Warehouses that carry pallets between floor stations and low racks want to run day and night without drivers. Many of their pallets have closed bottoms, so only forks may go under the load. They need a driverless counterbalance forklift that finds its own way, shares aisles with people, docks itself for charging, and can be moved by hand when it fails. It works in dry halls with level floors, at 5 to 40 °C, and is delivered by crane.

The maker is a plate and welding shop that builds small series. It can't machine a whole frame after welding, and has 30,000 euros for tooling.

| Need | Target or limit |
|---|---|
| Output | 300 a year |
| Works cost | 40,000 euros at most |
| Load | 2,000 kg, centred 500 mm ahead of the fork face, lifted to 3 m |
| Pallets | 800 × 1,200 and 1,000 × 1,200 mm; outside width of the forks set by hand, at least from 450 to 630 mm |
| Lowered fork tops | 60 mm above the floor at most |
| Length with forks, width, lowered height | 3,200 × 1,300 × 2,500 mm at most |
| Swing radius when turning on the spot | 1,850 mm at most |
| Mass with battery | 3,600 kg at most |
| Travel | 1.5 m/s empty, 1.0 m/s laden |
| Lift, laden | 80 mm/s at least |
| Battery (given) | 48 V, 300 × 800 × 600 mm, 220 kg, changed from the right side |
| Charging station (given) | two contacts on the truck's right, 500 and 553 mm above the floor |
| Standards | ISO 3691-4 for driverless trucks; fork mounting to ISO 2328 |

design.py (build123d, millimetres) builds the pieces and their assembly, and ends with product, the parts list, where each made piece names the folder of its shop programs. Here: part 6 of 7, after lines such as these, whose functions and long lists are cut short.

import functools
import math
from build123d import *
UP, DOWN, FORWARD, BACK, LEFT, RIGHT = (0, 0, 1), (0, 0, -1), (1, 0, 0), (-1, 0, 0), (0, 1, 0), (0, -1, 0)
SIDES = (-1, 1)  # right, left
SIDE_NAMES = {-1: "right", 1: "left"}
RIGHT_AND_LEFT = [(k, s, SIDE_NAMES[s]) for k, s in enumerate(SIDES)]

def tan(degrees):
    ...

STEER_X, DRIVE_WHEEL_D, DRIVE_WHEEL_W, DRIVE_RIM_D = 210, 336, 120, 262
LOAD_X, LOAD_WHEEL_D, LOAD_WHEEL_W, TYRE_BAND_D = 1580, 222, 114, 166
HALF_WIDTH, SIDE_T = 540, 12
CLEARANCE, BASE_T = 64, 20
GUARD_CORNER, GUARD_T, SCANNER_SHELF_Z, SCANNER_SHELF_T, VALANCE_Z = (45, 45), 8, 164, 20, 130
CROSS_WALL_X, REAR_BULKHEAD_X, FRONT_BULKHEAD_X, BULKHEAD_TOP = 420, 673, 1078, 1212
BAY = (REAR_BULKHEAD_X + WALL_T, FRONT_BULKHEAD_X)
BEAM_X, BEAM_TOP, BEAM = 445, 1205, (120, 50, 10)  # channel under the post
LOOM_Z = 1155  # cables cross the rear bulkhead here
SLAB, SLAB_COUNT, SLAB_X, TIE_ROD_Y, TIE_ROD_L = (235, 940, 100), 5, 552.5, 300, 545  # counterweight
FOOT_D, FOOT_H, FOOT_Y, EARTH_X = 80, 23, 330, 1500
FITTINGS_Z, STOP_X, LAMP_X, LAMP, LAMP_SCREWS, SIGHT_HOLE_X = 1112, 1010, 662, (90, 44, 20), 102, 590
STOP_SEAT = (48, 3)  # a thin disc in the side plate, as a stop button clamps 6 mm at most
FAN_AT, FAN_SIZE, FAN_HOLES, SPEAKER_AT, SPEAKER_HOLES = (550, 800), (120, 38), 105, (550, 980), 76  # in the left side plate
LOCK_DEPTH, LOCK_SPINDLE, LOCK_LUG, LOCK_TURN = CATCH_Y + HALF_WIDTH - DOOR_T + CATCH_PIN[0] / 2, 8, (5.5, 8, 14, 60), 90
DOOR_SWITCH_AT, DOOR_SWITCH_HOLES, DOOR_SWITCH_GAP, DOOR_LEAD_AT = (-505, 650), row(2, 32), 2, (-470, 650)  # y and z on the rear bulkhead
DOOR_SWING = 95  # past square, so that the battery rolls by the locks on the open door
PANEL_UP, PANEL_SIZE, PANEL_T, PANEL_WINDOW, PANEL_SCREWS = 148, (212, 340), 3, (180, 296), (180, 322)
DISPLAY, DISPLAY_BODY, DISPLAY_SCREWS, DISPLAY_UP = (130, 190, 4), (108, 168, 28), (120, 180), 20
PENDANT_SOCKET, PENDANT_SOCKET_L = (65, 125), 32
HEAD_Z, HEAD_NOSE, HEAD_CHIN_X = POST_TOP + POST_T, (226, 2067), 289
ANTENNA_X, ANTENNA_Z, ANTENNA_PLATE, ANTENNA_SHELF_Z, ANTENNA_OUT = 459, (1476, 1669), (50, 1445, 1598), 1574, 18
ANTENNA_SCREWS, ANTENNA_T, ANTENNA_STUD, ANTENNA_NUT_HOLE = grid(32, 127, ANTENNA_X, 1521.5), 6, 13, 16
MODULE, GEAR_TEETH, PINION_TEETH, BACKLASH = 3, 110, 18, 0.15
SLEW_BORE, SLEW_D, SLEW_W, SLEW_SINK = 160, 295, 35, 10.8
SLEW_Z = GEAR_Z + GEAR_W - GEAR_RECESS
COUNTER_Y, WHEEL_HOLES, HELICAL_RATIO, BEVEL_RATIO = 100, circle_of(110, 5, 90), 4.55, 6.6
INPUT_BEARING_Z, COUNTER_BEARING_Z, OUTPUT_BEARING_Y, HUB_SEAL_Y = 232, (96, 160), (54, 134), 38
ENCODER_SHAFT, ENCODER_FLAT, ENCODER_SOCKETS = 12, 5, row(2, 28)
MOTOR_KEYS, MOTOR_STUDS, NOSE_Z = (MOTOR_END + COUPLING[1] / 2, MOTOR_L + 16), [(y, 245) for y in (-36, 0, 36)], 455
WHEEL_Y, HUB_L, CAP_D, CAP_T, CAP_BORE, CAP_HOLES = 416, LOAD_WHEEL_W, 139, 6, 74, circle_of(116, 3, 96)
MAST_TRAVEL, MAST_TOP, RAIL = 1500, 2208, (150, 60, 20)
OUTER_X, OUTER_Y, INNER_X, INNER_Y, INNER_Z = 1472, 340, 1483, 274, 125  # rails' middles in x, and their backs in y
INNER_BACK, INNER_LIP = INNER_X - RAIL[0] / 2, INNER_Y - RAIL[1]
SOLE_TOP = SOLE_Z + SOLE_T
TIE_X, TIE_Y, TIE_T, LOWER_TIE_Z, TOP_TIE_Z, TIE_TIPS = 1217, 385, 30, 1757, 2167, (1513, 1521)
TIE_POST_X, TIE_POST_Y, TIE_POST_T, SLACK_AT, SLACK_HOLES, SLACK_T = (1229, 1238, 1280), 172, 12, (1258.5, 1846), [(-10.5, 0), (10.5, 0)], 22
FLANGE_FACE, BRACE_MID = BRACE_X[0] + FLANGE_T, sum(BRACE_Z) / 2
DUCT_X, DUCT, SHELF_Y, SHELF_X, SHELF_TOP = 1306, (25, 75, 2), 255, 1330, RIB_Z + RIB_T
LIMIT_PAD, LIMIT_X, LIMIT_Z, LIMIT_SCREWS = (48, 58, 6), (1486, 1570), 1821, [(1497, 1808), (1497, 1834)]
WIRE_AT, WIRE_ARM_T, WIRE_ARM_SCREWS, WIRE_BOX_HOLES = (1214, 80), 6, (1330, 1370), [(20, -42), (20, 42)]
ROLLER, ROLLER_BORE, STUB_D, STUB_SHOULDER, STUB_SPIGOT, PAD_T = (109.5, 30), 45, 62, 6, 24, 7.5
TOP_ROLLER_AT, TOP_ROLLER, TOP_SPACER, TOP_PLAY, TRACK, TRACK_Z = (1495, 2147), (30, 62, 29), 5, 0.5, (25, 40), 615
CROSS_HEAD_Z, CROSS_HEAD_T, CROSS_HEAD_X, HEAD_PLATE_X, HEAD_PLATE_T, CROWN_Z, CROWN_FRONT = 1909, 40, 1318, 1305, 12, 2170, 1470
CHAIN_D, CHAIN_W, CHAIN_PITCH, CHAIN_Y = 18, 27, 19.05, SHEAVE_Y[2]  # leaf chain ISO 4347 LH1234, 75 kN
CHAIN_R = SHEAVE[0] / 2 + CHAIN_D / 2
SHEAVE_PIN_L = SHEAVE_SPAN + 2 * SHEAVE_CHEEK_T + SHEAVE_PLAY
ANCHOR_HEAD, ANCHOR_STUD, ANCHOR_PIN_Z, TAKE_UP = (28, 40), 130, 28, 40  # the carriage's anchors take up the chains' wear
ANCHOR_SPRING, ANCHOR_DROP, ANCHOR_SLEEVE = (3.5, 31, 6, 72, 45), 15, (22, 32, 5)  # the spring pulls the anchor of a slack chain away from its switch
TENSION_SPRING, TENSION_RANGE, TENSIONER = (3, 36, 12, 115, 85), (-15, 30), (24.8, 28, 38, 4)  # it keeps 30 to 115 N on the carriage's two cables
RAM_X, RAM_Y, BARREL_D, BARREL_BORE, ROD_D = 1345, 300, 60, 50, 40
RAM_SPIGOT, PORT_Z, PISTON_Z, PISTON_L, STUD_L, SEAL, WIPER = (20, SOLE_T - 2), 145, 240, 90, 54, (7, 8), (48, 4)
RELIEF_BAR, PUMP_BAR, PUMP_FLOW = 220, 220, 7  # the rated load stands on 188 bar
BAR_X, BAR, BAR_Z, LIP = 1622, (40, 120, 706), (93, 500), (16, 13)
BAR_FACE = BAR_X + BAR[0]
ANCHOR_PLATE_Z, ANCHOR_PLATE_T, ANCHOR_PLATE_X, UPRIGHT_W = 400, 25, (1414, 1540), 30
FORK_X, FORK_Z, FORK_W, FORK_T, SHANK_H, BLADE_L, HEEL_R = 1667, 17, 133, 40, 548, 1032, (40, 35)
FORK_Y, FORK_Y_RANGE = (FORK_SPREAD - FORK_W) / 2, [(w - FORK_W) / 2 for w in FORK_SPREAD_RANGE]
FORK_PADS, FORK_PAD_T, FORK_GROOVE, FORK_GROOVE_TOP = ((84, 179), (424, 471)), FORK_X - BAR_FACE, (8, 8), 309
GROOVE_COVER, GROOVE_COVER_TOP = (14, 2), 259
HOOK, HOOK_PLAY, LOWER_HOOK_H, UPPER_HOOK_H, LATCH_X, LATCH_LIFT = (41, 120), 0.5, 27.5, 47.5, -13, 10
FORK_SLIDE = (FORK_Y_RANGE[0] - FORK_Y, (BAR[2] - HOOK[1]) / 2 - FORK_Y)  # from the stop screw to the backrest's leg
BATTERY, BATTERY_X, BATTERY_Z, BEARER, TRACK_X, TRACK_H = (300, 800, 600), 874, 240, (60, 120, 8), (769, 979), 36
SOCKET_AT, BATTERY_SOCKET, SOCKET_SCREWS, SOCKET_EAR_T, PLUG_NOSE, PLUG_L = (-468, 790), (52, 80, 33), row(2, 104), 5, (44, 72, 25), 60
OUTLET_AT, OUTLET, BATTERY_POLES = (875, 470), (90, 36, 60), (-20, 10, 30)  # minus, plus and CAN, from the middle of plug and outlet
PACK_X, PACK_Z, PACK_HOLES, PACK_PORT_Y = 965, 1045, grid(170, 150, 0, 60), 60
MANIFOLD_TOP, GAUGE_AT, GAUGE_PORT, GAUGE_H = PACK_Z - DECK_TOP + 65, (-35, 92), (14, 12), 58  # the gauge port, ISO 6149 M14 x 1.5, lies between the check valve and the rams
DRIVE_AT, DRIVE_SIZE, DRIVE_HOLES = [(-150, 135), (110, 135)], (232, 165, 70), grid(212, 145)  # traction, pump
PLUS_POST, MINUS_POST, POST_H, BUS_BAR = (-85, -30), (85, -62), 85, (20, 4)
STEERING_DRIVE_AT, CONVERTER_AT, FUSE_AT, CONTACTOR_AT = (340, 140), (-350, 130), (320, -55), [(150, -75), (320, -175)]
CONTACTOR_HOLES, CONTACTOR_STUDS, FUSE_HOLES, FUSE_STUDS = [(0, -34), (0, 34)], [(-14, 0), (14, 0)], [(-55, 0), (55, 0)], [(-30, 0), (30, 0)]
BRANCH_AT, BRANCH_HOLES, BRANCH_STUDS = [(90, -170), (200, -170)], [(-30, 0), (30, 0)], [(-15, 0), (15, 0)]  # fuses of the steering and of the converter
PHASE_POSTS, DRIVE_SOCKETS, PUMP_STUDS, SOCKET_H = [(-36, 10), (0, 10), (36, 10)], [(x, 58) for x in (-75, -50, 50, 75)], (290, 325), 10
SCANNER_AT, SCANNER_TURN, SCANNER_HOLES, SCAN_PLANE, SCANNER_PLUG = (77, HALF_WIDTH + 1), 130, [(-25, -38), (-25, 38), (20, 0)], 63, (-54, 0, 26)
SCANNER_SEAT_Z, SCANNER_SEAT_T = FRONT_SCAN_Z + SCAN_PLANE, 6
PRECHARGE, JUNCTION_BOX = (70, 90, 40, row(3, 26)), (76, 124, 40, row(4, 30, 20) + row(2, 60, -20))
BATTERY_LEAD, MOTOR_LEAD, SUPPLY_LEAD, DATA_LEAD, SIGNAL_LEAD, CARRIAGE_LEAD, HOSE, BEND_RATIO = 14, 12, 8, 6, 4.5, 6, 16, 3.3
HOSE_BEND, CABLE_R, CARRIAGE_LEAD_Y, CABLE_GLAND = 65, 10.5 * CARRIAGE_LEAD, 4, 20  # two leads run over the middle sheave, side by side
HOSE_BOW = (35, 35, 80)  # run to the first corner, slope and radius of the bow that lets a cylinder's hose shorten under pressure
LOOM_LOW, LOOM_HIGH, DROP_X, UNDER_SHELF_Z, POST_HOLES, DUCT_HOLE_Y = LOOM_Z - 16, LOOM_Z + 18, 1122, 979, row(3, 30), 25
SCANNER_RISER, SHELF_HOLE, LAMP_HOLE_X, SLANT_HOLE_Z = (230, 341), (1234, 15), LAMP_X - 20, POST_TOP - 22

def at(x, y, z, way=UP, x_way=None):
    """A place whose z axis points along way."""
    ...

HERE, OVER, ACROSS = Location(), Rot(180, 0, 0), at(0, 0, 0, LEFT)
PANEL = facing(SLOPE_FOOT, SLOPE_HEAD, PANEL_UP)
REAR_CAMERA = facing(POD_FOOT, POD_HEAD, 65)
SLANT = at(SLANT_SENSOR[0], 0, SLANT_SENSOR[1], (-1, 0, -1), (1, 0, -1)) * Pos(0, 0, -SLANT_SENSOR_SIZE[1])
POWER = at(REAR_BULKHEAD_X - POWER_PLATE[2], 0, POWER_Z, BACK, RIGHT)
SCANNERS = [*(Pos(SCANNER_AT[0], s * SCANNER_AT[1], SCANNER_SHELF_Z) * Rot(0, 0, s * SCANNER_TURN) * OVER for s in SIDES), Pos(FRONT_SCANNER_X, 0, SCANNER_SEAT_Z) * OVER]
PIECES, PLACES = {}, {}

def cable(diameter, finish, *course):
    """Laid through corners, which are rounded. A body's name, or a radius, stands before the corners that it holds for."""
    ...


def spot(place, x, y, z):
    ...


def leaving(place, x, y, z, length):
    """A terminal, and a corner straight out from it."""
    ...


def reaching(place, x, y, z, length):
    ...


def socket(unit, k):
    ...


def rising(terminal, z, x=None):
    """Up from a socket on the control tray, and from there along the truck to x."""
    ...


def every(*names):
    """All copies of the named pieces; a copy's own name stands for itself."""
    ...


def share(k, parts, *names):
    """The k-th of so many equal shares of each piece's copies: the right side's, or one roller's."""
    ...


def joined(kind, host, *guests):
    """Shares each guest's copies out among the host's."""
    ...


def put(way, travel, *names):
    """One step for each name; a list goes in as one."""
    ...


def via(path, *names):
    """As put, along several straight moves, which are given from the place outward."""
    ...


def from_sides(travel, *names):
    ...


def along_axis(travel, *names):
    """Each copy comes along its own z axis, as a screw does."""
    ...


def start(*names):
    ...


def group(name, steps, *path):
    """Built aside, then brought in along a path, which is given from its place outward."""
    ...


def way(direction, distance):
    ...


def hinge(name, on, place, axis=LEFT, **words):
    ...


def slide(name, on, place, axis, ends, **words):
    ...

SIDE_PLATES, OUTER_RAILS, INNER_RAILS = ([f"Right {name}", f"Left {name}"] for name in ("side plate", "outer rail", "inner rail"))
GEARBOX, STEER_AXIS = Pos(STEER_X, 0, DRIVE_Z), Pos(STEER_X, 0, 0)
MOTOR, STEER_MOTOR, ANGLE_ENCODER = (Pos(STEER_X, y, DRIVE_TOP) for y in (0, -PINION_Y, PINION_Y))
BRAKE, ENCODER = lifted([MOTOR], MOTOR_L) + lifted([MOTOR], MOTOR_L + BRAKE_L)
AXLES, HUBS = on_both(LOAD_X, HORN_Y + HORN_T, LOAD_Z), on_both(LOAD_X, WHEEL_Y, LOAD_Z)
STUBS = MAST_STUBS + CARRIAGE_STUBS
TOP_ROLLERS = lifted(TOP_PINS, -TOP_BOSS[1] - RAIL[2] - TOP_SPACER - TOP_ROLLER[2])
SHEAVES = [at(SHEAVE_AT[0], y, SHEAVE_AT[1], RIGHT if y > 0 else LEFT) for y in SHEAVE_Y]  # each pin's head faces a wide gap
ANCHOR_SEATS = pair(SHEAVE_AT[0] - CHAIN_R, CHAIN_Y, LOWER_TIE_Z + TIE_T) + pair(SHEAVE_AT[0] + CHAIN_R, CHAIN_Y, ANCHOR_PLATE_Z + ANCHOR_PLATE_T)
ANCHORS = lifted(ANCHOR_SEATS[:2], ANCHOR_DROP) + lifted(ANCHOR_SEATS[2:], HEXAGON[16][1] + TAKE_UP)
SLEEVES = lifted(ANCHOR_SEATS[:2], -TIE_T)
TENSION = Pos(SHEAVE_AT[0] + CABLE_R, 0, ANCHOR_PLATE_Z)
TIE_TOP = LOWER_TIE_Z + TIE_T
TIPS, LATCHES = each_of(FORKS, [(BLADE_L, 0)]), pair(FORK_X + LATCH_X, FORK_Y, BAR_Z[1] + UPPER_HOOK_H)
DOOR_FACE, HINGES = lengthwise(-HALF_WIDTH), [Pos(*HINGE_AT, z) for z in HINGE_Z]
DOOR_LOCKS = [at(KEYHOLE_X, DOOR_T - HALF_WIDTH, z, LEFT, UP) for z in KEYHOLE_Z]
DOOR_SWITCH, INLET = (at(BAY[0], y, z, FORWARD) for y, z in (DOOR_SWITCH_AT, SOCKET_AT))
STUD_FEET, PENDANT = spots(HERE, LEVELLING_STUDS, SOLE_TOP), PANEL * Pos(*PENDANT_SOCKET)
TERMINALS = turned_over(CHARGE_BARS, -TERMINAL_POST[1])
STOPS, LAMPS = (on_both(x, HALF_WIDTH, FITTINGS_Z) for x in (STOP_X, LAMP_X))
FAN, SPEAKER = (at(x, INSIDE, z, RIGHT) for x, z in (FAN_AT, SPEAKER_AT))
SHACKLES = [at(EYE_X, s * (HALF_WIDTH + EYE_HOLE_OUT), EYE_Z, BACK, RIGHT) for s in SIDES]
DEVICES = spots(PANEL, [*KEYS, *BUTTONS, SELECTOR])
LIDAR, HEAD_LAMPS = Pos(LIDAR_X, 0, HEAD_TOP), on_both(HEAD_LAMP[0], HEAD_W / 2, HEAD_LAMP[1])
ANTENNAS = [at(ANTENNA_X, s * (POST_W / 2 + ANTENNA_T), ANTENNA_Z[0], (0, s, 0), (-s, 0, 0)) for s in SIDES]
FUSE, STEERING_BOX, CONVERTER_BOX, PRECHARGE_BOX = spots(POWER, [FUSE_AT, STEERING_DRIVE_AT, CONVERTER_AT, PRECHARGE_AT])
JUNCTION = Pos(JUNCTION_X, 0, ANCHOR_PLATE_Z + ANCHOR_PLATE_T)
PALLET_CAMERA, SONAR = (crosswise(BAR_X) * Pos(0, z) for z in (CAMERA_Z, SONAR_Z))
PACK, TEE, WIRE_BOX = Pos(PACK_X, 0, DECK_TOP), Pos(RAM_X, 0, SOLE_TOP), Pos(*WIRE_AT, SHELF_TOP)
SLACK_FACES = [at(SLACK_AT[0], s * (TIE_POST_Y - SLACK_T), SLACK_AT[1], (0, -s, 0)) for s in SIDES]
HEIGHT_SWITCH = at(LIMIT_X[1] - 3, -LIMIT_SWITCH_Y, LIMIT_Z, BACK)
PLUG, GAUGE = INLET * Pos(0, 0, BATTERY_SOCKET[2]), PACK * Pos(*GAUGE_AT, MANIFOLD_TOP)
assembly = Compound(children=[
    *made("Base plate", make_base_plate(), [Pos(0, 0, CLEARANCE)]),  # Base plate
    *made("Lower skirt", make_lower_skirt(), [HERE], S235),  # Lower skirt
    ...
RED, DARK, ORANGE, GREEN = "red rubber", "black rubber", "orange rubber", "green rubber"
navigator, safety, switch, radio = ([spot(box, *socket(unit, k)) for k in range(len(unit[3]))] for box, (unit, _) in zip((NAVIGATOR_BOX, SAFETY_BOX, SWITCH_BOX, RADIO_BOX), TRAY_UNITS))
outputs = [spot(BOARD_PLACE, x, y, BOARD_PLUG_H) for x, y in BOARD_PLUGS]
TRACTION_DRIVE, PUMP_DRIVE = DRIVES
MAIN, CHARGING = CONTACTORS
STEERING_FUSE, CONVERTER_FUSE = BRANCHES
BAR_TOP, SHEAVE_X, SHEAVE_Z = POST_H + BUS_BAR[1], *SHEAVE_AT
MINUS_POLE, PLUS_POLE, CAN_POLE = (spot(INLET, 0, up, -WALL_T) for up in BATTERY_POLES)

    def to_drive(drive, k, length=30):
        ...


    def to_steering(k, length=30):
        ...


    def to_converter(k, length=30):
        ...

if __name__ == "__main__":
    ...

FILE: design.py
    def to_panel(k, z=LOOM_LOW):
        corner, terminal = reaching(DEVICES[k] * OVER, 9, 11, 46, 25)
        return [(BEAM_X - 100, corner.Y, z), corner, terminal]

    def up_the_post(terminal, x, y, dip, z=LOOM_LOW - 8):
        return [*rising(terminal, z, BEAM_X + 110), (x, y, LOOM_LOW - dip)]

    def to_the_mast(terminal, y, z, x=DROP_X):
        """Over the power pack and through the front bulkhead, ready to drop."""
        return [*rising(terminal, z), (FRONT_BULKHEAD_X - 40, y, z), (x, y, z)]

    def up_the_duct(terminal, y, z, x_duct, y_duct):
        return [*to_the_mast(terminal, y, z), (DROP_X, y, UNDER_SHELF_Z), (FLANGE_FACE + 15, y, UNDER_SHELF_Z), (x_duct, y_duct, UNDER_SHELF_Z)]

    def over_sheave(y, radius):
        return ["mast", radius, (SHEAVE_X - radius, y, SHEAVE_Z + radius), (SHEAVE_X + radius, y, SHEAVE_Z + radius)]

    def to_cylinder(s):
        """From the tee to a burst valve, bowed upward."""
        (run, slope, radius), tee, valve = HOSE_BOW, 27, RAM_Y - BARREL_D / 2 - 40
        half = (valve - tee) / 2
        corners = [(tee, 0), (tee + run, 0), (tee + half, (half - run) * tan(slope)), (valve - run, 0), (valve, 0)]
        return [radius, *[(RAM_X, s * y, PORT_Z + rise) for y, rise in corners]]

    def from_safety(k, z, *ends):
        """Through the loom window, across, and down to a corner and a terminal behind the rear bulkhead."""
        return [*rising(safety[k], z, ends[0].X), (ends[0].X, ends[0].Y, z), *ends]

    def to_plug(pole):
        """Up the battery's side, free to swing as the plug is drawn."""
        foot, end = Vector(OUTLET_AT[0] + pole, -(BATTERY[1] + OUTLET[1]) / 2, OUTLET_AT[1]), spot(PLUG, 0, pole, PLUG_L)
        return [foot, foot + Vector(0, 0, 60), (foot.X + 20, end.Y, end.Z), end]

    def to_carriage(k, s, terminal):
        """Over the middle sheave, through the tensioner, and in a slack loop to the junction box."""
        y, foot, end = s * CARRIAGE_LEAD_Y, -TENSION_SPRING[4] - 45, spot(JUNCTION, *socket(JUNCTION_BOX, 4 + k))
        loop = [(ANCHOR_PLATE_X[1] + 8, end.Y, ANCHOR_PLATE_Z + foot), (ANCHOR_PLATE_X[1] + 8, end.Y, end.Z + 30), end + Vector(0, 0, 30), end]
        return [*up_the_duct(terminal, -18 + 10 * k, LOOM_Z + 5, SHEAVE_X - CABLE_R, y), (SHEAVE_X - CABLE_R, y, TIE_TOP), *over_sheave(y, CABLE_R),
                "cable tensioner", BEND_RATIO * CARRIAGE_LEAD, spot(TENSION, 0, y, ANCHOR_PLATE_T), spot(TENSION, 0, y, foot), "carriage", *loop]

    def to_fork_tip(k, s, side):
        y, sunk = s * FORK_Y, (GROOVE_COVER[1] + FORK_GROOVE[1]) / 2
        heel = [HEEL_R[0] - sunk, (FORK_X + sunk, y, FORK_Z + sunk), BEND_RATIO * SIGNAL_LEAD]
        slack = [(BAR_X - 45, s * 85, 350), (BAR_X + 20, s * 85, 350), (BAR_X + 20, s * 85, 245), f"{side} fork", (BAR_X + 20, y - s * 40, 245), (BAR_X + 20, y - s * 40, 355), (FORK_X - 3, y, 355), (FORK_X - 3, y, 320), (FORK_X + sunk, y, 290)]
        return [*leaving(JUNCTION, *socket(JUNCTION_BOX, 3 * k), 16), (BAR_X - 45, s * 85, OVER_JUNCTION), *slack, *heel, spot(TIPS[k], 30, 0, sunk), spot(TIPS[k], 62, 0, 12)]

    OVER_JUNCTION = spot(JUNCTION, *socket(JUNCTION_BOX, 0)).Z + 16
    CABLES = [
        *[cable(CHAIN_D, "blackened steel", f"{side} anchor", spot(ANCHORS[k], 0, 0, ANCHOR_PIN_Z + CHAIN_PITCH), *over_sheave(s * CHAIN_Y, CHAIN_R), "carriage", spot(ANCHORS[k + 2], 0, 0, ANCHOR_PIN_Z + CHAIN_PITCH))
          for k, s, side in RIGHT_AND_LEFT],
        cable(HOSE, DARK, HOSE_BEND, (PACK_X + 85, PACK_PORT_Y, PACK_Z), (DROP_X, PACK_PORT_Y, PACK_Z), (DROP_X, PACK_PORT_Y, 800), (DROP_X, 0, PORT_Z), (RAM_X - 27, 0, PORT_Z)),
        *[cable(HOSE, DARK, *to_cylinder(s)) for s in SIDES],

        cable(1, "steel", spot(WIRE_BOX, 0, 0, 58), "mast", (*WIRE_AT, CROWN_Z + TIE_T)),
        cable(5, "zinc steel", (EARTH_X, 0, CLEARANCE - 6), (EARTH_X, 0, 30), (EARTH_X + 35, 0, 3), (LOAD_X + 20, 0, 3)),
        # 48 V
        *[cable(diameter, finish, *to_plug(pole)) for diameter, finish, pole in zip((BATTERY_LEAD, BATTERY_LEAD, DATA_LEAD), (DARK, RED, GREEN), BATTERY_POLES)],
        cable(BATTERY_LEAD, RED, PLUS_POLE, spot(FUSE, 148, 0, 38), spot(FUSE, FUSE_STUDS[1][0] + 4, 0, 38)),
        cable(BATTERY_LEAD, RED, spot(FUSE, FUSE_STUDS[0][0] - 4, 0, 38), spot(FUSE, -60, 0, 38), spot(MAIN, 50, 0, 71), spot(MAIN, CONTACTOR_STUDS[1][0] + 4, 0, 71)),
        cable(BATTERY_LEAD, RED, spot(MAIN, CONTACTOR_STUDS[0][0] - 4, 0, 71), spot(POWER, DRIVE_AT[0][0] + PLUS_POST[0], CONTACTOR_AT[0][1], 71), spot(TRACTION_DRIVE, PLUS_POST[0], -115, BAR_TOP + 8),
              spot(TRACTION_DRIVE, PLUS_POST[0], PLUS_POST[1] - 6, BAR_TOP + 8)),
        cable(BATTERY_LEAD, DARK, MINUS_POLE, (550, MINUS_POLE.Y, MINUS_POLE.Z), spot(PUMP_DRIVE, MINUS_POST[0], -130, BAR_TOP + 8), spot(PUMP_DRIVE, MINUS_POST[0], MINUS_POST[1] - 6, BAR_TOP + 8)),
        cable(MOTOR_LEAD, RED, spot(TERMINALS[1], 0, -6.5, 7.6), spot(TERMINALS[1], 0, -45, 7.6), spot(CHARGING, 175, 0, 71), spot(CHARGING, CONTACTOR_STUDS[1][0] + 4, 0, 71)),
        cable(MOTOR_LEAD, RED, spot(CHARGING, CONTACTOR_STUDS[0][0], 4, 71), spot(CHARGING, CONTACTOR_STUDS[0][0], 35, 71), spot(FUSE, FUSE_STUDS[0][0], -35, 38), spot(FUSE, FUSE_STUDS[0][0], -4, 38)),
        cable(MOTOR_LEAD, DARK, spot(TERMINALS[0], -6.5, 0, 7.6), spot(TERMINALS[0], -55, 0, 7.6), (480, -500, 720), spot(TRACTION_DRIVE, MINUS_POST[0], -200, BAR_TOP + 7), spot(TRACTION_DRIVE, MINUS_POST[0], MINUS_POST[1] - 6, BAR_TOP + 7)),
        *[cable(MOTOR_LEAD, ORANGE, *leaving(TRACTION_DRIVE, *post, POST_H, 70), *reaching(MOTOR * at(0, *stud, FORWARD), 0, 0, 132, 90)) for post, stud in zip(PHASE_POSTS, MOTOR_STUDS[::-1])],
        *[cable(MOTOR_LEAD, ORANGE, *leaving(PUMP_DRIVE, *post, POST_H, out), (POWER.position.X - POST_H - out, y, 1090), (REAR_BULKHEAD_X - 40, y, LOOM_LOW + 5), (PACK_X - 100, y, LOOM_LOW + 5), (PACK_X - 4, y, PACK_Z + 82))
          for post, y, out in zip(PHASE_POSTS[::2], PUMP_STUDS, (90, 110))],
        cable(SUPPLY_LEAD, RED, *leaving(MAIN, *CONTACTOR_STUDS[0], 76, 30), *reaching(STEERING_FUSE, *BRANCH_STUDS[1], 32, 74)),
        cable(SUPPLY_LEAD, RED, *leaving(STEERING_FUSE, *BRANCH_STUDS[0], 32, 120), *to_steering(1, 97)),
        cable(SUPPLY_LEAD, DARK, *leaving(PUMP_DRIVE, *MINUS_POST, BAR_TOP + 8, 30), *to_steering(0, 72)),
        cable(DATA_LEAD, RED, *leaving(MAIN, *CONTACTOR_STUDS[1], 76, 25), *reaching(CONVERTER_FUSE, *BRANCH_STUDS[0], 32, 69)),
        cable(DATA_LEAD, RED, *leaving(CONVERTER_FUSE, *BRANCH_STUDS[1], 32, 88), spot(POWER, 120, -10, 120), spot(POWER, -300, -10, 120), *to_converter(0, 55)),
        cable(DATA_LEAD, DARK, *leaving(TRACTION_DRIVE, *MINUS_POST, BAR_TOP + 8, 35), *to_converter(1, 67)),
        cable(DATA_LEAD, RED, *leaving(CONVERTER_FUSE, *BRANCH_STUDS[1], 32, 60), *reaching(PRECHARGE_BOX, *socket(PRECHARGE, 0), 42)),
        cable(DATA_LEAD, RED, *leaving(PRECHARGE_BOX, *socket(PRECHARGE, 1), 62), *reaching(MAIN, *CONTACTOR_STUDS[0], 76, 36)),
        # 24 V
        *[cable(DATA_LEAD, DARK, *rising(terminal, LOOM_HIGH, x), (x, 430 - 10 * k, LOOM_HIGH), (572 - 10 * k, 430 - 10 * k, 1100), *to_converter(6 - k, 30 + 10 * k))
          for k, (terminal, x) in enumerate(((outputs[0], 640), (switch[3], 630), (safety[7], 620), (navigator[2], 610)))],
        cable(SIGNAL_LEAD, DARK, *to_converter(2, 140)[::-1], *to_panel(1, LOOM_LOW - 40)),
        # Drives
        cable(DATA_LEAD, GREEN, *to_drive(TRACTION_DRIVE, 1, 170)[::-1], *reaching(ENCODER, *ENCODER_SOCKETS[1], 44, 50)),
        cable(SUPPLY_LEAD, ORANGE, *to_steering(2, 160)[::-1], *reaching(STEER_MOTOR * at(0, 0, 190, FORWARD), 0, 0, 54, 70)),
        cable(DATA_LEAD, GREEN, *to_steering(3, 210)[::-1], (400, 100, 630), *reaching(ANGLE_ENCODER, *ENCODER_SOCKETS[0], 66, 50)),
        cable(DATA_LEAD, GREEN, *rising(navigator[1], LOOM_LOW, 582), *to_steering(5)),
        cable(DATA_LEAD, GREEN, *to_steering(4, 55)[::-1], *to_drive(PUMP_DRIVE, 3)),
        cable(DATA_LEAD, GREEN, *to_drive(PUMP_DRIVE, 0)[::-1], *to_drive(TRACTION_DRIVE, 3)),
        cable(DATA_LEAD, GREEN, *rising(safety[6], LOOM_Z, 557), (557, 100, LOOM_Z), *to_drive(TRACTION_DRIVE, 2)),
        cable(DATA_LEAD, GREEN, *rising(navigator[0], LOOM_LOW, 640), (640, CAN_POLE.Y, 1050), (640, CAN_POLE.Y, CAN_POLE.Z), CAN_POLE),
        # Stop circuit
        *[cable(DATA_LEAD, DARK, *from_safety(16 + k, LOOM_HIGH - 8 * k, *ends)) for k, ends in enumerate((to_drive(TRACTION_DRIVE, 0, 45), to_drive(PUMP_DRIVE, 1, 55), to_steering(6, 45)))],
        cable(DATA_LEAD, DARK, *rising(safety[19], LOOM_LOW, 545), (545, 0, 1090), (420, 0, 1090), (420, 0, BRAKE.position.Z + 38), spot(BRAKE, 86, 0, 38)),
        cable(DATA_LEAD, GREEN, *rising(safety[20], LOOM_LOW - 6, 535), (400, ENCODER_SOCKETS[0][1], 1060), (STEER_X, ENCODER_SOCKETS[0][1], 1060), spot(ENCODER, *ENCODER_SOCKETS[0], 44)),
        cable(DATA_LEAD, GREEN, *rising(safety[21], LOOM_LOW - 6, 520), (440, 260, 1050), (400, 260, 680), *reaching(ANGLE_ENCODER, *ENCODER_SOCKETS[1], 66, 70)),
        cable(SIGNAL_LEAD, DARK, *from_safety(22, LOOM_LOW + 6, *reaching(PRECHARGE_BOX, *socket(PRECHARGE, 2), 90))),
        *[cable(SIGNAL_LEAD, DARK, *rising(safety[k], LOOM_LOW, x), (x, y, 1080), (x, y, coil.position.Z - 20), spot(coil, side * 22, -15, 25)) for k, (coil, x, y, side) in enumerate(((CHARGING, 650, -255, -1), (MAIN, 640, -240, 1)))],
        *[cable(DATA_LEAD, GREEN, *rising(safety[2 + 3 * k], LOOM_LOW, 530), (420, s * 400, 1050), (400, s * SCANNER_RISER[1], 700), (SCANNER_RISER[0], s * SCANNER_RISER[1], 620),
                (SCANNER_RISER[0], s * SCANNER_RISER[1], SCANNER_SHELF_Z - SCANNER_PLUG[2]), spot(SCANNERS[k], *SCANNER_PLUG)) for k, s, side in RIGHT_AND_LEFT],
        cable(DATA_LEAD, GREEN, *to_the_mast(safety[9], -58, LOOM_LOW + 9, DROP_X - 10), (DROP_X - 10, -58, 900), (DROP_X - 10, -90, SOLE_TOP + 6), (INNER_BACK + 50, -90, SOLE_TOP + 6),
              (INNER_BACK + 50, 0, SCANNER_SEAT_Z - SCANNER_PLUG[2]), spot(SCANNERS[2], *SCANNER_PLUG)),
        cable(SIGNAL_LEAD, DARK, *rising(safety[27], LOOM_HIGH + 24), *reaching(GAUGE, 0, 0, GAUGE_H, LOOM_HIGH + 24 - GAUGE.position.Z - GAUGE_H)),
        cable(SIGNAL_LEAD, DARK, *rising(safety[25], LOOM_HIGH + 8, 648), (648, -400, LOOM_HIGH + 8), (648, -492, 1040), (648, -492, 720), (648, *DOOR_LEAD_AT), (BAY[0] + 17, *DOOR_LEAD_AT), spot(DOOR_SWITCH, 7, 0, 17)),
        cable(DATA_LEAD, DARK, *rising(safety[26], LOOM_HIGH + 2, 545), (510, -120, LOOM_LOW - 30), (BEAM_X - 120, PENDANT.position.Y + 25, LOOM_LOW - 30), *reaching(PENDANT * OVER, 0, 0, PENDANT_SOCKET_L - PANEL_T, 40)),
        *[cable(SIGNAL_LEAD, DARK, *rising(safety[8 + 5 * k], LOOM_HIGH + 20), (STOP_X + 9, s * 462, LOOM_HIGH + 20), *reaching(STOPS[k] * OVER, 9, 11, STOP_SEAT[1] + 46, 29)) for k, s, side in RIGHT_AND_LEFT],
        *[cable(SIGNAL_LEAD, DARK, *up_the_duct(safety[11 + k], -38 + 38 * k, LOOM_HIGH + 6 * k, DUCT_X, s * (DUCT_HOLE_Y - 2.5)), (DUCT_X, s * (DUCT_HOLE_Y - 2.5), TIE_TOP + 40), *reaching(SLACK_FACES[k], 0, -s * 19, 0, 50))
          for k, s, side in RIGHT_AND_LEFT],
        cable(SIGNAL_LEAD, DARK, *up_the_duct(safety[10], -48, LOOM_Z + 5, DUCT_X, -DUCT_HOLE_Y - 2.5), (DUCT_X, -DUCT_HOLE_Y - 2.5, TIE_TOP + 22), (SLACK_AT[0], -70, TIE_TOP + 5), (SLACK_AT[0], -OUTER_Y - 4, TIE_TOP + 2.5),
              (LIMIT_X[1] - 20, -OUTER_Y - 4, TIE_TOP + 2.5), spot(HEIGHT_SWITCH, -11, 21, 7)),
        # Control panel and rear camera
        *[cable(SIGNAL_LEAD, DARK, *rising(terminal, LOOM_LOW - 5 * k + 8, BEAM_X + 88), *to_panel(device, LOOM_LOW - 5 * k + 8)) for k, (terminal, device) in enumerate(((safety[3], 0), (safety[4], 3), (navigator[4], 2), (navigator[3], 4)))],
        cable(DATA_LEAD, DARK, *rising(navigator[5], LOOM_LOW, BEAM_X + 110), (300, 0, 1100), *reaching(PANEL * OVER, DISPLAY_UP, 0, DISPLAY_BODY[2] + 8 - PANEL_T, 40)),
        cable(DATA_LEAD, GREEN, *rising(switch[2], LOOM_LOW, 600), (300, 30, 1040), (130, 0, 980), *reaching(REAR_CAMERA * OVER, 0, 0, 30, 40)),
        # Post
        cable(DATA_LEAD, GREEN, *up_the_post(switch[0], BEAM_X + 5, -3, 5), (BEAM_X + 5, -3, HEAD_Z + 45), *reaching(LIDAR * OVER, 0, 0, 60, 54)),
        cable(DATA_LEAD, GREEN, *up_the_post(switch[1], BEAM_X - 3, 4, 15), (BEAM_X - 3, 0, SLANT_HOLE_Z), *reaching(SLANT * OVER, 0, 0, 0, 29)),
        *[cable(SIGNAL_LEAD, DARK, *up_the_post(outputs[4 + k], BEAM_X - 5, s * 30, 30), (BEAM_X - 5, s * 30, HEAD_Z), *reaching(HEAD_LAMPS[k] * OVER, 0, 0, 16, 37)) for k, s, side in RIGHT_AND_LEFT],
        *[cable(SIGNAL_LEAD, DARK, *up_the_post(radio[k], BEAM_X + 5, s * 32, 40, LOOM_Z + 7), (BEAM_X + 5, s * 32, ANTENNA_Z[0] - 100), *reaching(ANTENNAS[k] * OVER, 0, 0, ANTENNA_STUD, 33)) for k, s, side in RIGHT_AND_LEFT],
        # Lamps, fan, speaker and valve
        *[cable(SIGNAL_LEAD, DARK, *rising(outputs[2 + k], LOOM_HIGH + 7, 655), (655, s * 460, LOOM_HIGH + 7), (LAMP_HOLE_X, s * 490, FITTINGS_Z), (LAMP_HOLE_X, s * HALF_WIDTH, FITTINGS_Z)) for k, s, side in RIGHT_AND_LEFT],
        cable(SIGNAL_LEAD, DARK, *rising(outputs[6], LOOM_Z, 622), (622, 360, LOOM_Z), (640, 505, 1060), (FAN_AT[0] + 65, 505, 900), (FAN_AT[0] + 45, 505, FAN_AT[1] + FAN_SIZE[0] / 2)),
        cable(SIGNAL_LEAD, DARK, *rising(outputs[7], LOOM_Z + 9, 525), (525, 451, LOOM_Z + 9), *reaching(SPEAKER, 0, 0, 42, 35)),
        cable(SIGNAL_LEAD, DARK, *rising(outputs[8], 1105), (815, 240, 1105), (815, -60, 1105), *rising(safety[15], 1105)[::-1]),
        cable(SIGNAL_LEAD, DARK, *rising(safety[14], 1105, PACK_X - 120), (PACK_X - 80, PACK_PORT_Y, LOOM_Z - 5), (PACK_X - 40, PACK_PORT_Y, LOOM_Z - 5), (PACK_X + 6, PACK_PORT_Y, LOOM_Z - 5)),
        # Data on the tray
        *[cable(DATA_LEAD, GREEN, *rising(one, z), (x, one.Y + 30, z), (x, other.Y - 30, z), *rising(other, z)[::-1])
          for one, other, x, z in ((navigator[7], switch[4], 845, 1070), (navigator[8], outputs[1], 835, 1085), (switch[6], radio[2], 825, 1050))],
        # Mast and carriage
        cable(DATA_LEAD, GREEN, *to_the_mast(safety[23], -28, LOOM_LOW - 2, DROP_X - 10), (DROP_X - 10, -28, 1090), (DROP_X - 10, SHELF_HOLE[1], UNDER_SHELF_Z - 10), (*SHELF_HOLE, UNDER_SHELF_Z - 10), (*SHELF_HOLE, SHELF_TOP + 30), spot(WIRE_BOX, 20, -32, 30)),
        *[cable(CARRIAGE_LEAD, finish, *to_carriage(k, s, terminal)) for (k, s, side), finish, terminal in zip(RIGHT_AND_LEFT, (DARK, GREEN), (safety[24], switch[5]))],
        cable(DATA_LEAD, GREEN, "carriage", *leaving(JUNCTION, *socket(JUNCTION_BOX, 1), 21), (BAR_X - 55, -15, OVER_JUNCTION + 5), *reaching(PALLET_CAMERA * OVER, 0, 0, 12, 43)),
        cable(SIGNAL_LEAD, DARK, "carriage", *leaving(JUNCTION, *socket(JUNCTION_BOX, 2), 16), (BAR_X - 28, 0, OVER_JUNCTION), *reaching(SONAR * OVER, 0, 0, 12, 16)),
        *[cable(SIGNAL_LEAD, DARK, "carriage", *to_fork_tip(*side)) for side in RIGHT_AND_LEFT],
    ]

    ROLLER_NAMES = [f"{SIDE_NAMES[s]} {level} {stage} roller" for stage in ("mast", "carriage") for s in SIDES for level in ("lower", "upper")]
    SHEAVE_NAMES, SHEAVE_COPIES = ["right chain sheave", "cable sheave", "left chain sheave"], ["Sheave-1", "Cable sheave-1", "Sheave-2"]
    GEARBOX_PARTS = ["Gearbox case", "Gearbox small bearing", "Gearbox large bearing", "Gearbox seal"]
    ROLLER_PARTS = ["Roller stub", "Roller inner ring", "Pad shim", "Side pad", "Side pad screw"]
    ANCHOR_PARTS = ["Chain anchor", "Anchor pin", "Chain end", "Anchor lock nut", "Anchor nut"]
    FORK_PARTS = ["Fork", "Groove cover", "Upper hook", "Lower hook", "Latch housing", "Fork tip", "Fork tip screw", "Tip sensor", "Tip sensor screw"]
    LOCK_NAMES, SCANNER_SHELVES = ["lower door lock", "upper door lock"], ["Right scanner shelf", "Left scanner shelf"]
    LIFT_AREA = 2 * math.pi * ROD_D**2 / 4

    def mast_at(stroke):
        """Chains and leads roll the three sheaves as the mast rises."""
        return {"mast": stroke, **{name: round(-math.degrees(stroke / radius)) for name, radius in zip(SHEAVE_NAMES, (CHAIN_R, CABLE_R, CHAIN_R))}}

    def fit_rollers(*numbers):
        ways = {k: way(Plane(STUBS[k]).z_dir, 1) for k in numbers}
        return [step for k in numbers for step in put(ways[k], 60, share(k, 8, "Roller inner ring", "Roller"), *share(k, 8, "Pad shim"), f"Side pad-{k + 1}", f"Side pad screw-{k + 1}")]

    def fit_anchor(k):
        *anchor, lock, nut = share(k, 4, *ANCHOR_PARTS)
        return group(f"anchor {k + 1}", start(*anchor) + put(DOWN, 140, lock), way(UP, ANCHOR_STUD), way(BACK, 300)) + put(DOWN, 80, nut)

    def fit_sprung_anchor(k, s, side):
        *anchor, lock, nut = share(k, 4, *ANCHOR_PARTS)
        return via([way(UP, ANCHOR_STUD), way(FORWARD, 300)], anchor) + put(DOWN, 100, f"Anchor spring-{k + 1}", f"Anchor sleeve-{k + 1}", nut, lock)

    def fit_load_wheel(k, s, side):
        out, own = (0, s, 0), lambda *names: share(k, 2, *names)
        bearing = lambda n: share(2 * k + n, 4, "Wheel bearing inner ring", "Wheel bearing outer ring")
        wheel = start(*own("Wheel hub")) + put(out, 140, own("Tyre band", "Load tyre")) + put((0, -s, 0), 140, bearing(1), own("Bearing spacer"), bearing(0), own("Hub circlip"))
        return group(f"{side} wheel", wheel, way(out, 160)) + put(out, 40, own("Axle circlip"), own("Hub cap"), own("Hub cap screw"))

    def fit_cylinder(k, s, side):
        own = lambda *names: share(k, 2, *names)
        rod = start(*own("Piston rod")) + put(DOWN, 100, own("Piston stud"), own("Piston"), own("Piston guide band"))
        gland = start(*own("Cylinder gland")) + put(DOWN, 40, own("Gland O ring"), own("Rod guide band")) + put(UP, 40, own("Rod seal"), own("Wiper"))
        steps = start(*own("Cylinder barrel")) + put(DOWN, 40, own("Cylinder base")) + put(DOWN, 1700, own("Clamp sleeve"))
        return group(f"{side} cylinder", steps + group(f"{side} rod", rod, way(UP, 1700)) + group(f"{side} gland", gland, way(UP, 120)) + put(UP, 100, own("Cylinder collar")) + along_axis(20, *own("Bleed screw")), way(UP, 2200))

    def fit_sheave(k):
        head, shims = way(Plane(SHEAVES[k]).z_dir, 1), share(k, 3, "Sheave shim")
        bearing = lambda n: share(2 * k + n, 6, "Sheave bearing inner ring", "Sheave bearing outer ring")
        steps = start(SHEAVE_COPIES[k]) + put(way(head, -1), 40, bearing(0), shims[0]) + put(head, 40, shims[1], bearing(1), shims[2])
        pin = via([way(head, SHEAVE_PIN_L + 1), way(BACK, 120)], f"Sheave pin-{k + 1}")
        return group(SHEAVE_NAMES[k], steps, way(BACK, 160)) + pin + put(way(head, -1), 30, *share(k, 3, "Sheave pin cap", "Sheave pin screw"))

    def fit_fork(k, s, side):
        own = lambda *names: share(k, 2, *names)
        steps = start(*own("Fork", "Groove cover", "Upper hook", "Lower hook")) + put(FORWARD, 170, own("Fork tip"), own("Fork tip screw"), own("Tip sensor")) + put(UP, 30, own("Tip sensor screw"))
        return group(f"{side} fork", steps, (0, s * 190, 0), way(FORWARD, 100)) + put(UP, 80, own("Latch housing", "Latch pin"))

    def fit_scanner(k, s, side):
        return via([way(Plane(SCANNERS[k]).x_dir, 140)], share(k, 3, "Scanner", "Scanner window")) + put(UP, 160, share(k, 2, "Scanner screw"))

    def fit_top_roller(k, s, side):
        own = lambda *names: share(k, 2, *names)
        roller = start(*own("Top roller inner ring", "Top roller")) + put((0, s, 0), 40, own("Top roller spacer"))
        return group(f"{side} top roller", roller, way(UP, 120)) + put((0, s, 0), 90, own("Top roller pin")) + put(UP, 100, own("Top roller circlip"))

    def fit_antenna(k, s, side):
        own = lambda *names: share(k, 2, *names)
        steps = start(*own("Antenna plate")) + put((0, s, 0), 40, own("Antenna shelf"), own("Antenna")) + put((0, -s, 0), 20, own("Antenna nut"))
        return group(f"{side} antenna", steps, (0, s * 30, 0))

    def fit_side_controls(k, s, side):
        return put((0, s, 0), 50, share(k, 2, "Stop collar", "Stop mushroom"), share(k, 2, "Side lamp base", "Side lamp lens")) + along_axis(40, f"Contact block-{k + 1}")

    def on_each_side(fit):
        return [step for side in RIGHT_AND_LEFT for step in fit(*side)]

    CHASSIS = (start("Base plate") + put(UP, 1200, "Cross wall", "Drive web", "Drive apron", "Rear bulkhead", "Battery bearer", "Front bulkhead", "Battery guide", "Front battery guide", "Deck", "Horn", "Horn wall") + put(FORWARD, 100, "Brace block")
               + put(RIGHT, 60, "Right side plate") + put(LEFT, 60, "Left side plate") + from_sides(-80, "Lifting lug") + put(BACK, 400, "Lower skirt", "Upper skirt") + put(UP, 120, "Post beam")
               + put(RIGHT, 400, "Right scanner shelf") + put(LEFT, 400, "Left scanner shelf") + from_sides(400, "Corner guard", "Shelf valance") + put(FORWARD, 100, "Front guard", "Wheel guard")
               + from_sides(160, "Wheel cheek", "Fender", "Cover lug", "Stop seat") + put(UP, 50, "Mast dowel"))
    GROMMETS = put(FORWARD, 40, "Loom window trim", "Mast window trim", "Hose window trim", "Bay grommet") + put(UP, 40, "Riser grommet", "Beam grommet")
    COUNTERWEIGHT = [step for k, slab in enumerate(every("Counterweight slab")) for step in via([way(UP, 600 - k * SLAB[2]), way(BACK, 800)], slab)] + put(UP, 1200, "Tie rod", "Tie rod nut")
    WHEEL_UNIT = (start(*GEARBOX_PARTS, "Gearbox input pinion", "Gearbox countershaft", "Gearbox output shaft") + put(RIGHT, 240, ["Drive wheel centre", "Drive tyre"], "Wheel screw")
                  + put(FORWARD, 20, "Gearbox key") + put(UP, 60, "Coupling hub-1", "Coupling spider") + put(FORWARD, 20, "Coupling screw-1")
                  + put(UP, 90, "Steering gear", ["Slewing inner ring", "Slewing outer ring"], "Steering gear screw", "Slewing seat"))
    DRIVE_UNIT = (put(UP, 800, "Drive shim", "Drive plate") + put(UP, 80, "Drive plate screw") + group("wheel unit", WHEEL_UNIT, way(DOWN, 520)) + put(UP, 80, "Slewing ring screw")
                  + group("traction motor", start("Traction motor stator", "Traction motor rotor") + put(FORWARD, 40, "Motor key") + put(DOWN, 60, "Coupling hub-2") + put(FORWARD, 20, "Coupling screw-2") + put(UP, 90, ["Brake magnet", "Brake disc", "Brake release screw"], "Brake screw",
                          ["Motor encoder body", "Motor encoder hub"], "Motor encoder screw"), way(UP, 900)) + put(UP, 50, "Motor screw")
                  + group("steering motor", start("Steering motor", "Steering motor shaft") + put(LEFT, 30, "Pinion key") + put(DOWN, 50, "Steering pinion", "Pinion washer", "Pinion screw"), way(UP, 850))
                  + group("steering encoder", start("Steering encoder", "Steering encoder shaft") + put(LEFT, 30, "Encoder key") + put(DOWN, 30, "Encoder pinion", "Encoder pinion washer", "Encoder pinion screw"), way(UP, 850)) + put(UP, 40, "Steering motor screw", "Steering encoder screw"))
    POWER_UNIT = start("Power plate") + put(BACK, 100, "Motor drive", "Motor drive screw", "Bus bar", "Bus bar screw", "Contactor", "Main fuse", "Branch fuse", "Switchgear screw", "Steering drive", "Converter", "Precharge relay", "Power unit screw")
    CONTROLS = start("Control tray") + put(DOWN, 30, "Board standoff") + put(UP, 100, "Navigation controller", "Safety controller", "Ethernet switch", "Radio", "Control unit screw", "Output board", "Board screw")
    OUTER_MAST = (start("Mast sole") + put(UP, 60, *OUTER_RAILS) + from_sides(30, "Top roller boss") + put(BACK, 350, "Lower tie", "Top tie", "Tie post", "Clamp plate") + from_sides(100, "Brace", "Brace rib") + put(BACK, 60, "Brace flange")
                  + put(FORWARD, 400, "Mast shelf", "Cable duct") + put(DOWN, 60, "Cylinder saddle") + put(RIGHT, 30, "Switch pad")
                  + put(BACK, 40, "Brace window trim") + put(UP, 40, "Shelf grommet", "Duct grommet", "Cable gland-1")
                  + put(DOWN, 60, "U bolt") + on_each_side(fit_cylinder) + put(BACK, 60, "U bolt nut") + along_axis(50, "Cylinder washer", "Cylinder foot screw", "Burst valve"))
    CARRIAGE = (start("Anchor plate") + from_sides(60, "Carriage cheek", "Cheek pad") + put(FORWARD, 60, "Lower bar", "Upper bar", "Carriage upright") + along_axis(60, *share(1, 2, "Roller stub")) + fit_rollers(4, 5, 6, 7)
                + put(UP, 300, "Junction box", "Junction box screw") + fit_anchor(2) + fit_anchor(3) + put(BACK, 40, "Sensor plate", "Sensor plate screw") + put(FORWARD, 60, "Pallet camera", "Ultrasonic sensor")
                + put(DOWN, 140, "Tensioner spring", "Cable tensioner") + put(UP, 30, "Cable gland-2") + put(BACK, 30, "Carriage sensor screw") + put(UP, 30, "Fork stop screw") + on_each_side(fit_fork))
    INNER_MAST = (start("Cross head") + put(FORWARD, 60, *INNER_RAILS) + put(BACK, 60, "Inner tie") + put(UP, 320, "Sheave cheek", "Head plate", "Mast crown") + from_sides(60, "Track bar") + put(RIGHT, 30, "Switch flag") + along_axis(60, *share(0, 2, "Roller stub"))
                  + fit_rollers(0, 1, 2, 3) + fit_sheave(1) + fit_sheave(0) + fit_sheave(2) + group("carriage", CARRIAGE, way(DOWN, 600)) + put(DOWN, 40, "Rest bar") + put(BACK, 50, "Rest bar screw"))
    POST = (start("Post foot") + put(UP, 30, "Post") + put(FORWARD, 30, "Post front") + put(UP, 30, "Head floor", "Head rail") + from_sides(30, "Post gusset") + put(BACK, 150, "Post grommet") + along_axis(80, "Slant plate", "Slant sensor", "Slant sensor screw")
            + on_each_side(fit_antenna) + along_axis(40, "Antenna plate screw", "Post side screw"))
    HEAD = (start("Head shell") + put(FORWARD, 30, "Head front") + along_axis(-60, "Head chin") + put(UP, 80, ["Lidar", "Lidar window", "Lidar cap"]) + put(DOWN, 170, "Lidar screw")
            + along_axis(30, "Head lamp") + along_axis(20, "Panel nut-1", "Panel nut-2"))
    REAR_COVER = (start("Rear cover") + along_axis(50, "Control panel", "Panel screw", "Panel screw nut", "Display", "Display screw", "Key switch", "Push button", "Mode selector", *every("Contact block")[2:], "Rear camera", "Panel nut-3", "Pendant socket", "Panel nut-4"))
    DOOR = start("Battery door") + put(RIGHT, 60, "Vent cheek", "Door vent") + put(LEFT, 60, ["Hinge bracket-1", "Hinge leaf-1"], ["Hinge bracket-2", "Hinge leaf-2"], *[share(k, 2, "Door lock", "Door lock cam") for k in range(2)])
    HANG_DOOR = [{"group": "door", "steps": DOOR}, {**via([way(BACK, 19), way(RIGHT, 80)], "@door")[0], "turn": {"at": list(HINGES[0].position), "axis": list(UP), "angle": 10}}]
    FRONT_SCANNER = (put(UP, 100, "Levelling stud", *[share(k, 3, "Levelling nut") for k in range(2)])
                     + group("front scanner", start("Scanner-3", "Scanner window-3") + put(UP, 30, "Scanner seat", "Scanner seat screw"), way(UP, 120)) + put(UP, 30, share(2, 3, "Levelling nut")))

    product = {
        "name": "Driverless counterbalance stacker, 2,000 kg to 3 m",
        "yearly": 300,
        "pieces": PIECES,
        "bodies": {
            "frame": ["Base plate-1"],
            "steering": every(*GEARBOX_PARTS, "Steering gear", "Slewing outer ring", "Steering gear screw"),
            "traction": every("Gearbox output shaft", "Drive wheel centre", "Drive tyre", "Wheel screw"),
            "countershaft": every("Gearbox countershaft"),
            "traction rotor": every("Gearbox input pinion", "Gearbox key", "Coupling hub", "Coupling spider", "Coupling screw", "Traction motor rotor", "Motor key", "Brake disc", "Motor encoder hub"),
            "steering pinion": every("Steering motor shaft", "Pinion key", "Steering pinion", "Pinion washer", "Pinion screw"),
            "encoder pinion": every("Steering encoder shaft", "Encoder key", "Encoder pinion", "Encoder pinion washer", "Encoder pinion screw"),
            **{f"{side} load wheel": share(k, 2, "Wheel hub", "Tyre band", "Load tyre", "Wheel bearing outer ring", "Hub circlip", "Hub cap", "Hub cap screw") for k, s, side in RIGHT_AND_LEFT},
            "mast": every(*INNER_RAILS, "Track bar", "Switch flag", "Inner tie", "Cross head", "Head plate", "Sheave cheek", "Mast crown", "Rest bar", "Rest bar screw", "Wire arm", "Wire arm screw", "Piston", "Piston guide band", "Piston rod",
                          "Piston stud", "Rod screw", "Sheave bearing inner ring", "Sheave shim", "Sheave pin", "Sheave pin cap", "Sheave pin screw") + share(0, 2, *ROLLER_PARTS),
            "carriage": every("Carriage cheek", "Cheek pad", "Upper bar", "Lower bar", "Carriage upright", "Anchor plate", "Sensor plate", "Sensor plate screw", "Pallet camera", "Ultrasonic sensor", "Carriage sensor screw", "Junction box",
                              "Junction box screw", "Backrest hoop", "Backrest bar", "Backrest slat", "Backrest screw", "Fork stop screw", "Tensioner spring") + share(1, 2, *ROLLER_PARTS, *ANCHOR_PARTS),
            "cable tensioner": every("Cable tensioner", "Cable gland-2"),
            **{f"{side} anchor": share(k, 4, *ANCHOR_PARTS) + share(k, 2, "Anchor sleeve") for k, s, side in RIGHT_AND_LEFT},
            **{name: [f"Roller-{k + 1}"] for k, name in enumerate(ROLLER_NAMES)},
            **{f"{side} top roller": [f"Top roller-{k + 1}"] for k, s, side in RIGHT_AND_LEFT},
            **{name: [SHEAVE_COPIES[k], *share(k, 3, "Sheave bearing outer ring")] for k, name in enumerate(SHEAVE_NAMES)},
            **{f"{side} fork": share(k, 2, *FORK_PARTS) for k, s, side in RIGHT_AND_LEFT},
            **{f"{side} latch": share(k, 2, "Latch pin") for k, s, side in RIGHT_AND_LEFT},
            **{f"{side} shackle": share(k, 2, "Shackle bow", "Shackle pin") for k, s, side in RIGHT_AND_LEFT},
            "door": every("Battery door", "Door vent", "Vent cheek", "Hinge leaf", "Door lock"),
            **{name: [f"Door lock cam-{k + 1}"] for k, name in enumerate(LOCK_NAMES)},
        },
        "joins": [  # MAG fillet welds on plate, TIG on sheet
            *joined("weld", "Base plate", "Lower skirt", "Front guard", *SIDE_PLATES, "Drive web", "Cross wall", "Rear bulkhead", "Front bulkhead", "Battery bearer", "Horn", "Horn wall"),
            *joined("weld", "Lower skirt", "Upper skirt", "Corner guard", *SIDE_PLATES),
            *joined("weld", "Upper skirt", *SCANNER_SHELVES, *SIDE_PLATES),
            *joined("weld", SCANNER_SHELVES, "Shelf valance"),
            *joined("weld", "Drive apron", "Drive web", "Cross wall", *SIDE_PLATES),
            *[join for across in ("Cross wall", "Rear bulkhead", "Front bulkhead", "Deck", "Post beam") for join in joined("weld", across, *SIDE_PLATES)],
            *joined("weld", "Deck", "Rear bulkhead", "Front bulkhead"),
            *joined("weld", "Front bulkhead", "Brace block", "Horn", "Front battery guide"),
            *joined("weld", SIDE_PLATES, "Brace block", "Horn wall", "Wheel cheek", "Lifting lug", "Cover lug", "Stop seat"),
            *joined("weld", "Rear bulkhead", "Battery guide"),
            *joined("weld", "Horn", "Horn wall", "Fender", "Wheel guard"),
            *joined("weld", "Fender", "Wheel cheek"),
            *[join for across in ("Mast sole", "Lower tie", "Top tie") for join in joined("weld", across, *OUTER_RAILS)],
            *joined("weld", OUTER_RAILS, "Brace", "Top roller boss"),
            *joined("weld", "Right outer rail", "Switch pad"),

            *joined("weld", "Lower tie", "Tie post", "Clamp plate", "Cable duct"),
            *joined("weld", "Top tie", "Tie post"),
            *joined("weld", "Brace", "Brace rib"),
            *joined("weld", "Brace flange", "Brace", "Brace rib", "Mast shelf"),
            *joined("weld", "Mast shelf", "Cable duct"),
            *joined("weld", "Clamp plate", "Cylinder saddle"),
            *joined("weld", "Cylinder barrel", "Cylinder base"),
            *[join for across in ("Cross head", "Mast crown", *every("Inner tie")) for join in joined("weld", across, *INNER_RAILS)],
            *joined("weld", INNER_RAILS, "Track bar", "Head plate"),
            *joined("weld", "Right inner rail", "Switch flag"),
            *joined("weld", INNER_RAILS + ["Carriage cheek"], "Roller stub"),
            *joined("weld", "Cross head", "Head plate", "Sheave cheek"),
            *joined("weld", "Mast crown", "Head plate", "Sheave cheek"),
            *[join for across in ("Upper bar", "Lower bar") for join in joined("weld", across, "Carriage cheek", "Carriage upright")],
            *joined("weld", "Anchor plate", "Carriage cheek"),
            *joined("weld", "Carriage cheek", "Cheek pad"),
            *joined("weld", "Backrest hoop", "Backrest bar", "Backrest slat"),
            *joined("weld", "Backrest bar", "Backrest slat"),
            *joined("weld", "Battery door", "Door vent", "Vent cheek", "Hinge leaf", "Door lock"),
            *joined("weld", "Post", "Post foot", "Post front", "Head floor", "Post gusset"),
            *joined("weld", "Head floor", "Head rail", "Post gusset"),
            *joined("weld", "Slant plate", "Post gusset"),
            *joined("weld", "Head shell", "Head front", "Head chin"),
            *joined("weld", "Antenna plate", "Antenna shelf"),
            *joined("press", "Wheel hub", "Tyre band"),
            *joined("press", "Cylinder gland", "Wiper"),
            *joined("press", "Cylinder gland", "Rod seal"),  # the U-cup is sprung into its groove
            *joined("press", "Top roller inner ring", "Top roller spacer"),
            *joined("press", "Base plate", "Mast dowel"),
            *joined("clamp", "U bolt", "Clamp sleeve"),
            *joined("press", "Control tray", "Board standoff"),  # they are self-clinching
            *joined("press", "Battery socket", "Battery plug"),  # it is plugged in by hand and held by its sprung contacts
        ],
        "joints": [
            hinge("steering", "frame", STEER_AXIS * Pos(0, 0, SLEW_Z + SLEW_W / 2), UP, range=[-90, 90]),
            hinge("traction", "steering", GEARBOX),
            hinge("countershaft", "steering", GEARBOX * Pos(0, COUNTER_Y, 140), UP),
            hinge("traction rotor", "steering", GEARBOX * Pos(0, 0, INPUT_BEARING_Z), UP),
            hinge("steering pinion", "frame", STEER_MOTOR, UP),
            hinge("encoder pinion", "frame", ANGLE_ENCODER, UP),
            *[hinge(f"{side} load wheel", "frame", HUBS[k] * Pos(0, 0, HUB_L / 2)) for k, s, side in RIGHT_AND_LEFT],
            slide("mast", "frame", Pos(RAM_X, 0, PISTON_Z), UP, (0, MAST_TRAVEL)),
            slide("carriage", "mast", Pos(INNER_X, 0, ANCHOR_PLATE_Z), UP, (0, MAST_TRAVEL)),
            *[hinge(name, "mast" if k < 4 else "carriage", STUBS[k] * Pos(0, 0, STUB_SHOULDER + ROLLER[1] / 2)) for k, name in enumerate(ROLLER_NAMES)],
            *[hinge(f"{side} top roller", "frame", TOP_ROLLERS[k] * Pos(0, 0, TOP_ROLLER[2] / 2)) for k, s, side in RIGHT_AND_LEFT],
            *[hinge(name, "mast", SHEAVES[k]) for k, name in enumerate(SHEAVE_NAMES)],
            *[slide(f"{side} anchor", "frame", ANCHOR_SEATS[k], UP, (-ANCHOR_DROP, 0), holds_by="load") for k, s, side in RIGHT_AND_LEFT],  # the empty carriage pulls each with 1.2 kN, against 330 N of spring
            slide("cable tensioner", "carriage", TENSION, UP, TENSION_RANGE, holds_by="load"),
            *[slide(f"{side} fork", "carriage", Pos(BAR_FACE, s * FORK_Y, BAR_Z[1]), (0, s, 0), FORK_SLIDE, after={f"{side} latch": LATCH_LIFT}, holds_by=[f"Latch pin-{k + 1}", "Upper bar-1"])
              for k, s, side in RIGHT_AND_LEFT],
            *[slide(f"{side} latch", f"{side} fork", LATCHES[k], UP, (0, LATCH_LIFT), holds_by="hand") for k, s, side in RIGHT_AND_LEFT],
            *[hinge(f"{side} shackle", "frame", SHACKLES[k], FORWARD, slack=True) for k, s, side in RIGHT_AND_LEFT],
            hinge("door", "frame", HINGES[0], UP, range=[0, DOOR_SWING], after=dict.fromkeys(LOCK_NAMES, LOCK_TURN), holds_by=["Door lock cam-1", "Door catch-1"]),
            *[hinge(name, "door", DOOR_LOCKS[k], range=[0, LOCK_TURN], holds_by=share(k, 2, "Door lock cam", "Door lock")) for k, name in enumerate(LOCK_NAMES)],
        ],
        "stops": [
            {"joint": "mast", "at": 0, "between": ["Piston-1", "Cylinder base-1"]},
            {"joint": "mast", "at": MAST_TRAVEL, "between": ["Piston-1", "Cylinder gland-1"]},
            {"joint": "carriage", "at": 0, "between": ["Carriage cheek-1", "Rest bar-1"]},
            {"joint": "carriage", "at": MAST_TRAVEL, "between": ["Carriage cheek-1", "Mast crown-1"]},
            *[{"joint": f"{side} fork", "at": end, "between": [f"Upper hook-{k + 1}", stop]} for k, s, side in RIGHT_AND_LEFT for end, stop in zip(FORK_SLIDE, (f"Fork stop screw-{k + 1}", "Backrest hoop-1"))],
            *[{"joint": f"{side} anchor", "at": end, "between": [f"{piece}-{k + 1}", "Lower tie-1"]} for k, s, side in RIGHT_AND_LEFT for end, piece in ((-ANCHOR_DROP, "Chain anchor"), (0, "Anchor sleeve"))],
            *[{"joint": "cable tensioner", "at": end, "between": [copy, "Anchor plate-1"]} for end, copy in zip(TENSION_RANGE, ("Cable gland-2", "Cable tensioner-1"))],
            *[{"joint": f"{side} latch", "at": end, "between": share(k, 2, "Latch pin", "Latch housing")} for k, s, side in RIGHT_AND_LEFT for end in (0, LATCH_LIFT)],
            {"joint": "door", "at": 0, "between": ["Door lock-1", "Door catch-1"]},
            {"joint": "door", "at": DOOR_SWING, "between": ["Battery door-1", "Hinge bracket-1"]},
            *[{"joint": name, "at": end, "between": share(k, 2, "Door lock cam", "Door lock")} for k, name in enumerate(LOCK_NAMES) for end in (0, LOCK_TURN)],
        ],
        "couples": [
            {"follows": "countershaft", "drive": "traction", "ratio": BEVEL_RATIO, "between": ["Gearbox countershaft-1", "Gearbox output shaft-1"], "unit": True},
            {"follows": "traction rotor", "drive": "countershaft", "ratio": -HELICAL_RATIO, "between": ["Gearbox input pinion-1", "Gearbox countershaft-1"], "unit": True},
            {"follows": "steering pinion", "drive": "steering", "ratio": -GEAR_TEETH / PINION_TEETH, "between": ["Steering pinion-1", "Steering gear-1"]},
            {"follows": "encoder pinion", "drive": "steering", "ratio": -GEAR_TEETH / PINION_TEETH, "between": ["Encoder pinion-1", "Steering gear-1"]},
            {"follows": "carriage", "drive": "mast", "ratio": 1, "cable": True},  # pulled by the two leaf chains
            *[{"follows": name, "drive": "mast" if k < 4 else "carriage", "between": [f"Roller-{k + 1}", (OUTER_RAILS + INNER_RAILS)[k // 2] + "-1"], "friction": True} for k, name in enumerate(ROLLER_NAMES)],
            *[{"follows": f"{side} top roller", "drive": "mast", "between": share(k, 2, "Top roller", "Track bar"), "friction": True} for k, s, side in RIGHT_AND_LEFT],
        ],
        "springs": [
            *[{"copy": f"Anchor spring-{k + 1}", "from": ["frame", list(SLEEVES[k].position)], "to": [f"{side} anchor", list(spot(SLEEVES[k], 0, 0, -ANCHOR_SPRING[4]))]} for k, s, side in RIGHT_AND_LEFT],
            {"copy": "Tensioner spring-1", "from": ["carriage", list(TENSION.position)], "to": ["cable tensioner", list(spot(TENSION, 0, 0, -TENSION_SPRING[4]))]},
        ],
        "drives": [
            {"joint": "steering", "by": ["Steering motor-1", "Steering motor shaft-1"], "rated": 330, "peak": 900, "speed": 58},
            {"joint": "traction", "by": ["Traction motor stator-1", "Traction motor rotor-1"], "rated": 380, "peak": 1000, "speed": 512, "brake": True, "with": "steering"},
            {"joint": "mast", "by": ["Cylinder barrel-1", "Piston-1"], "rated": round(LIFT_AREA * PUMP_BAR / 10, -2), "peak": round(LIFT_AREA * RELIEF_BAR / 10, -2), "speed": round(PUMP_FLOW * 1e6 / 60 / LIFT_AREA), "brake": True},
        ],
        "tools": [{"on": "Upper bar-1", "at": [FORK_X + FORK_T + 500, 0, FORK_Z + FORK_T], "payload_kg": 2000}],
        "rolls": {"along": list(FORWARD), "wheels": [["traction", "Drive tyre-1"], *[[f"{side} load wheel", f"Load tyre-{k + 1}"] for k, s, side in RIGHT_AND_LEFT]], "driven_by": "traction"},
        "cables": CABLES,
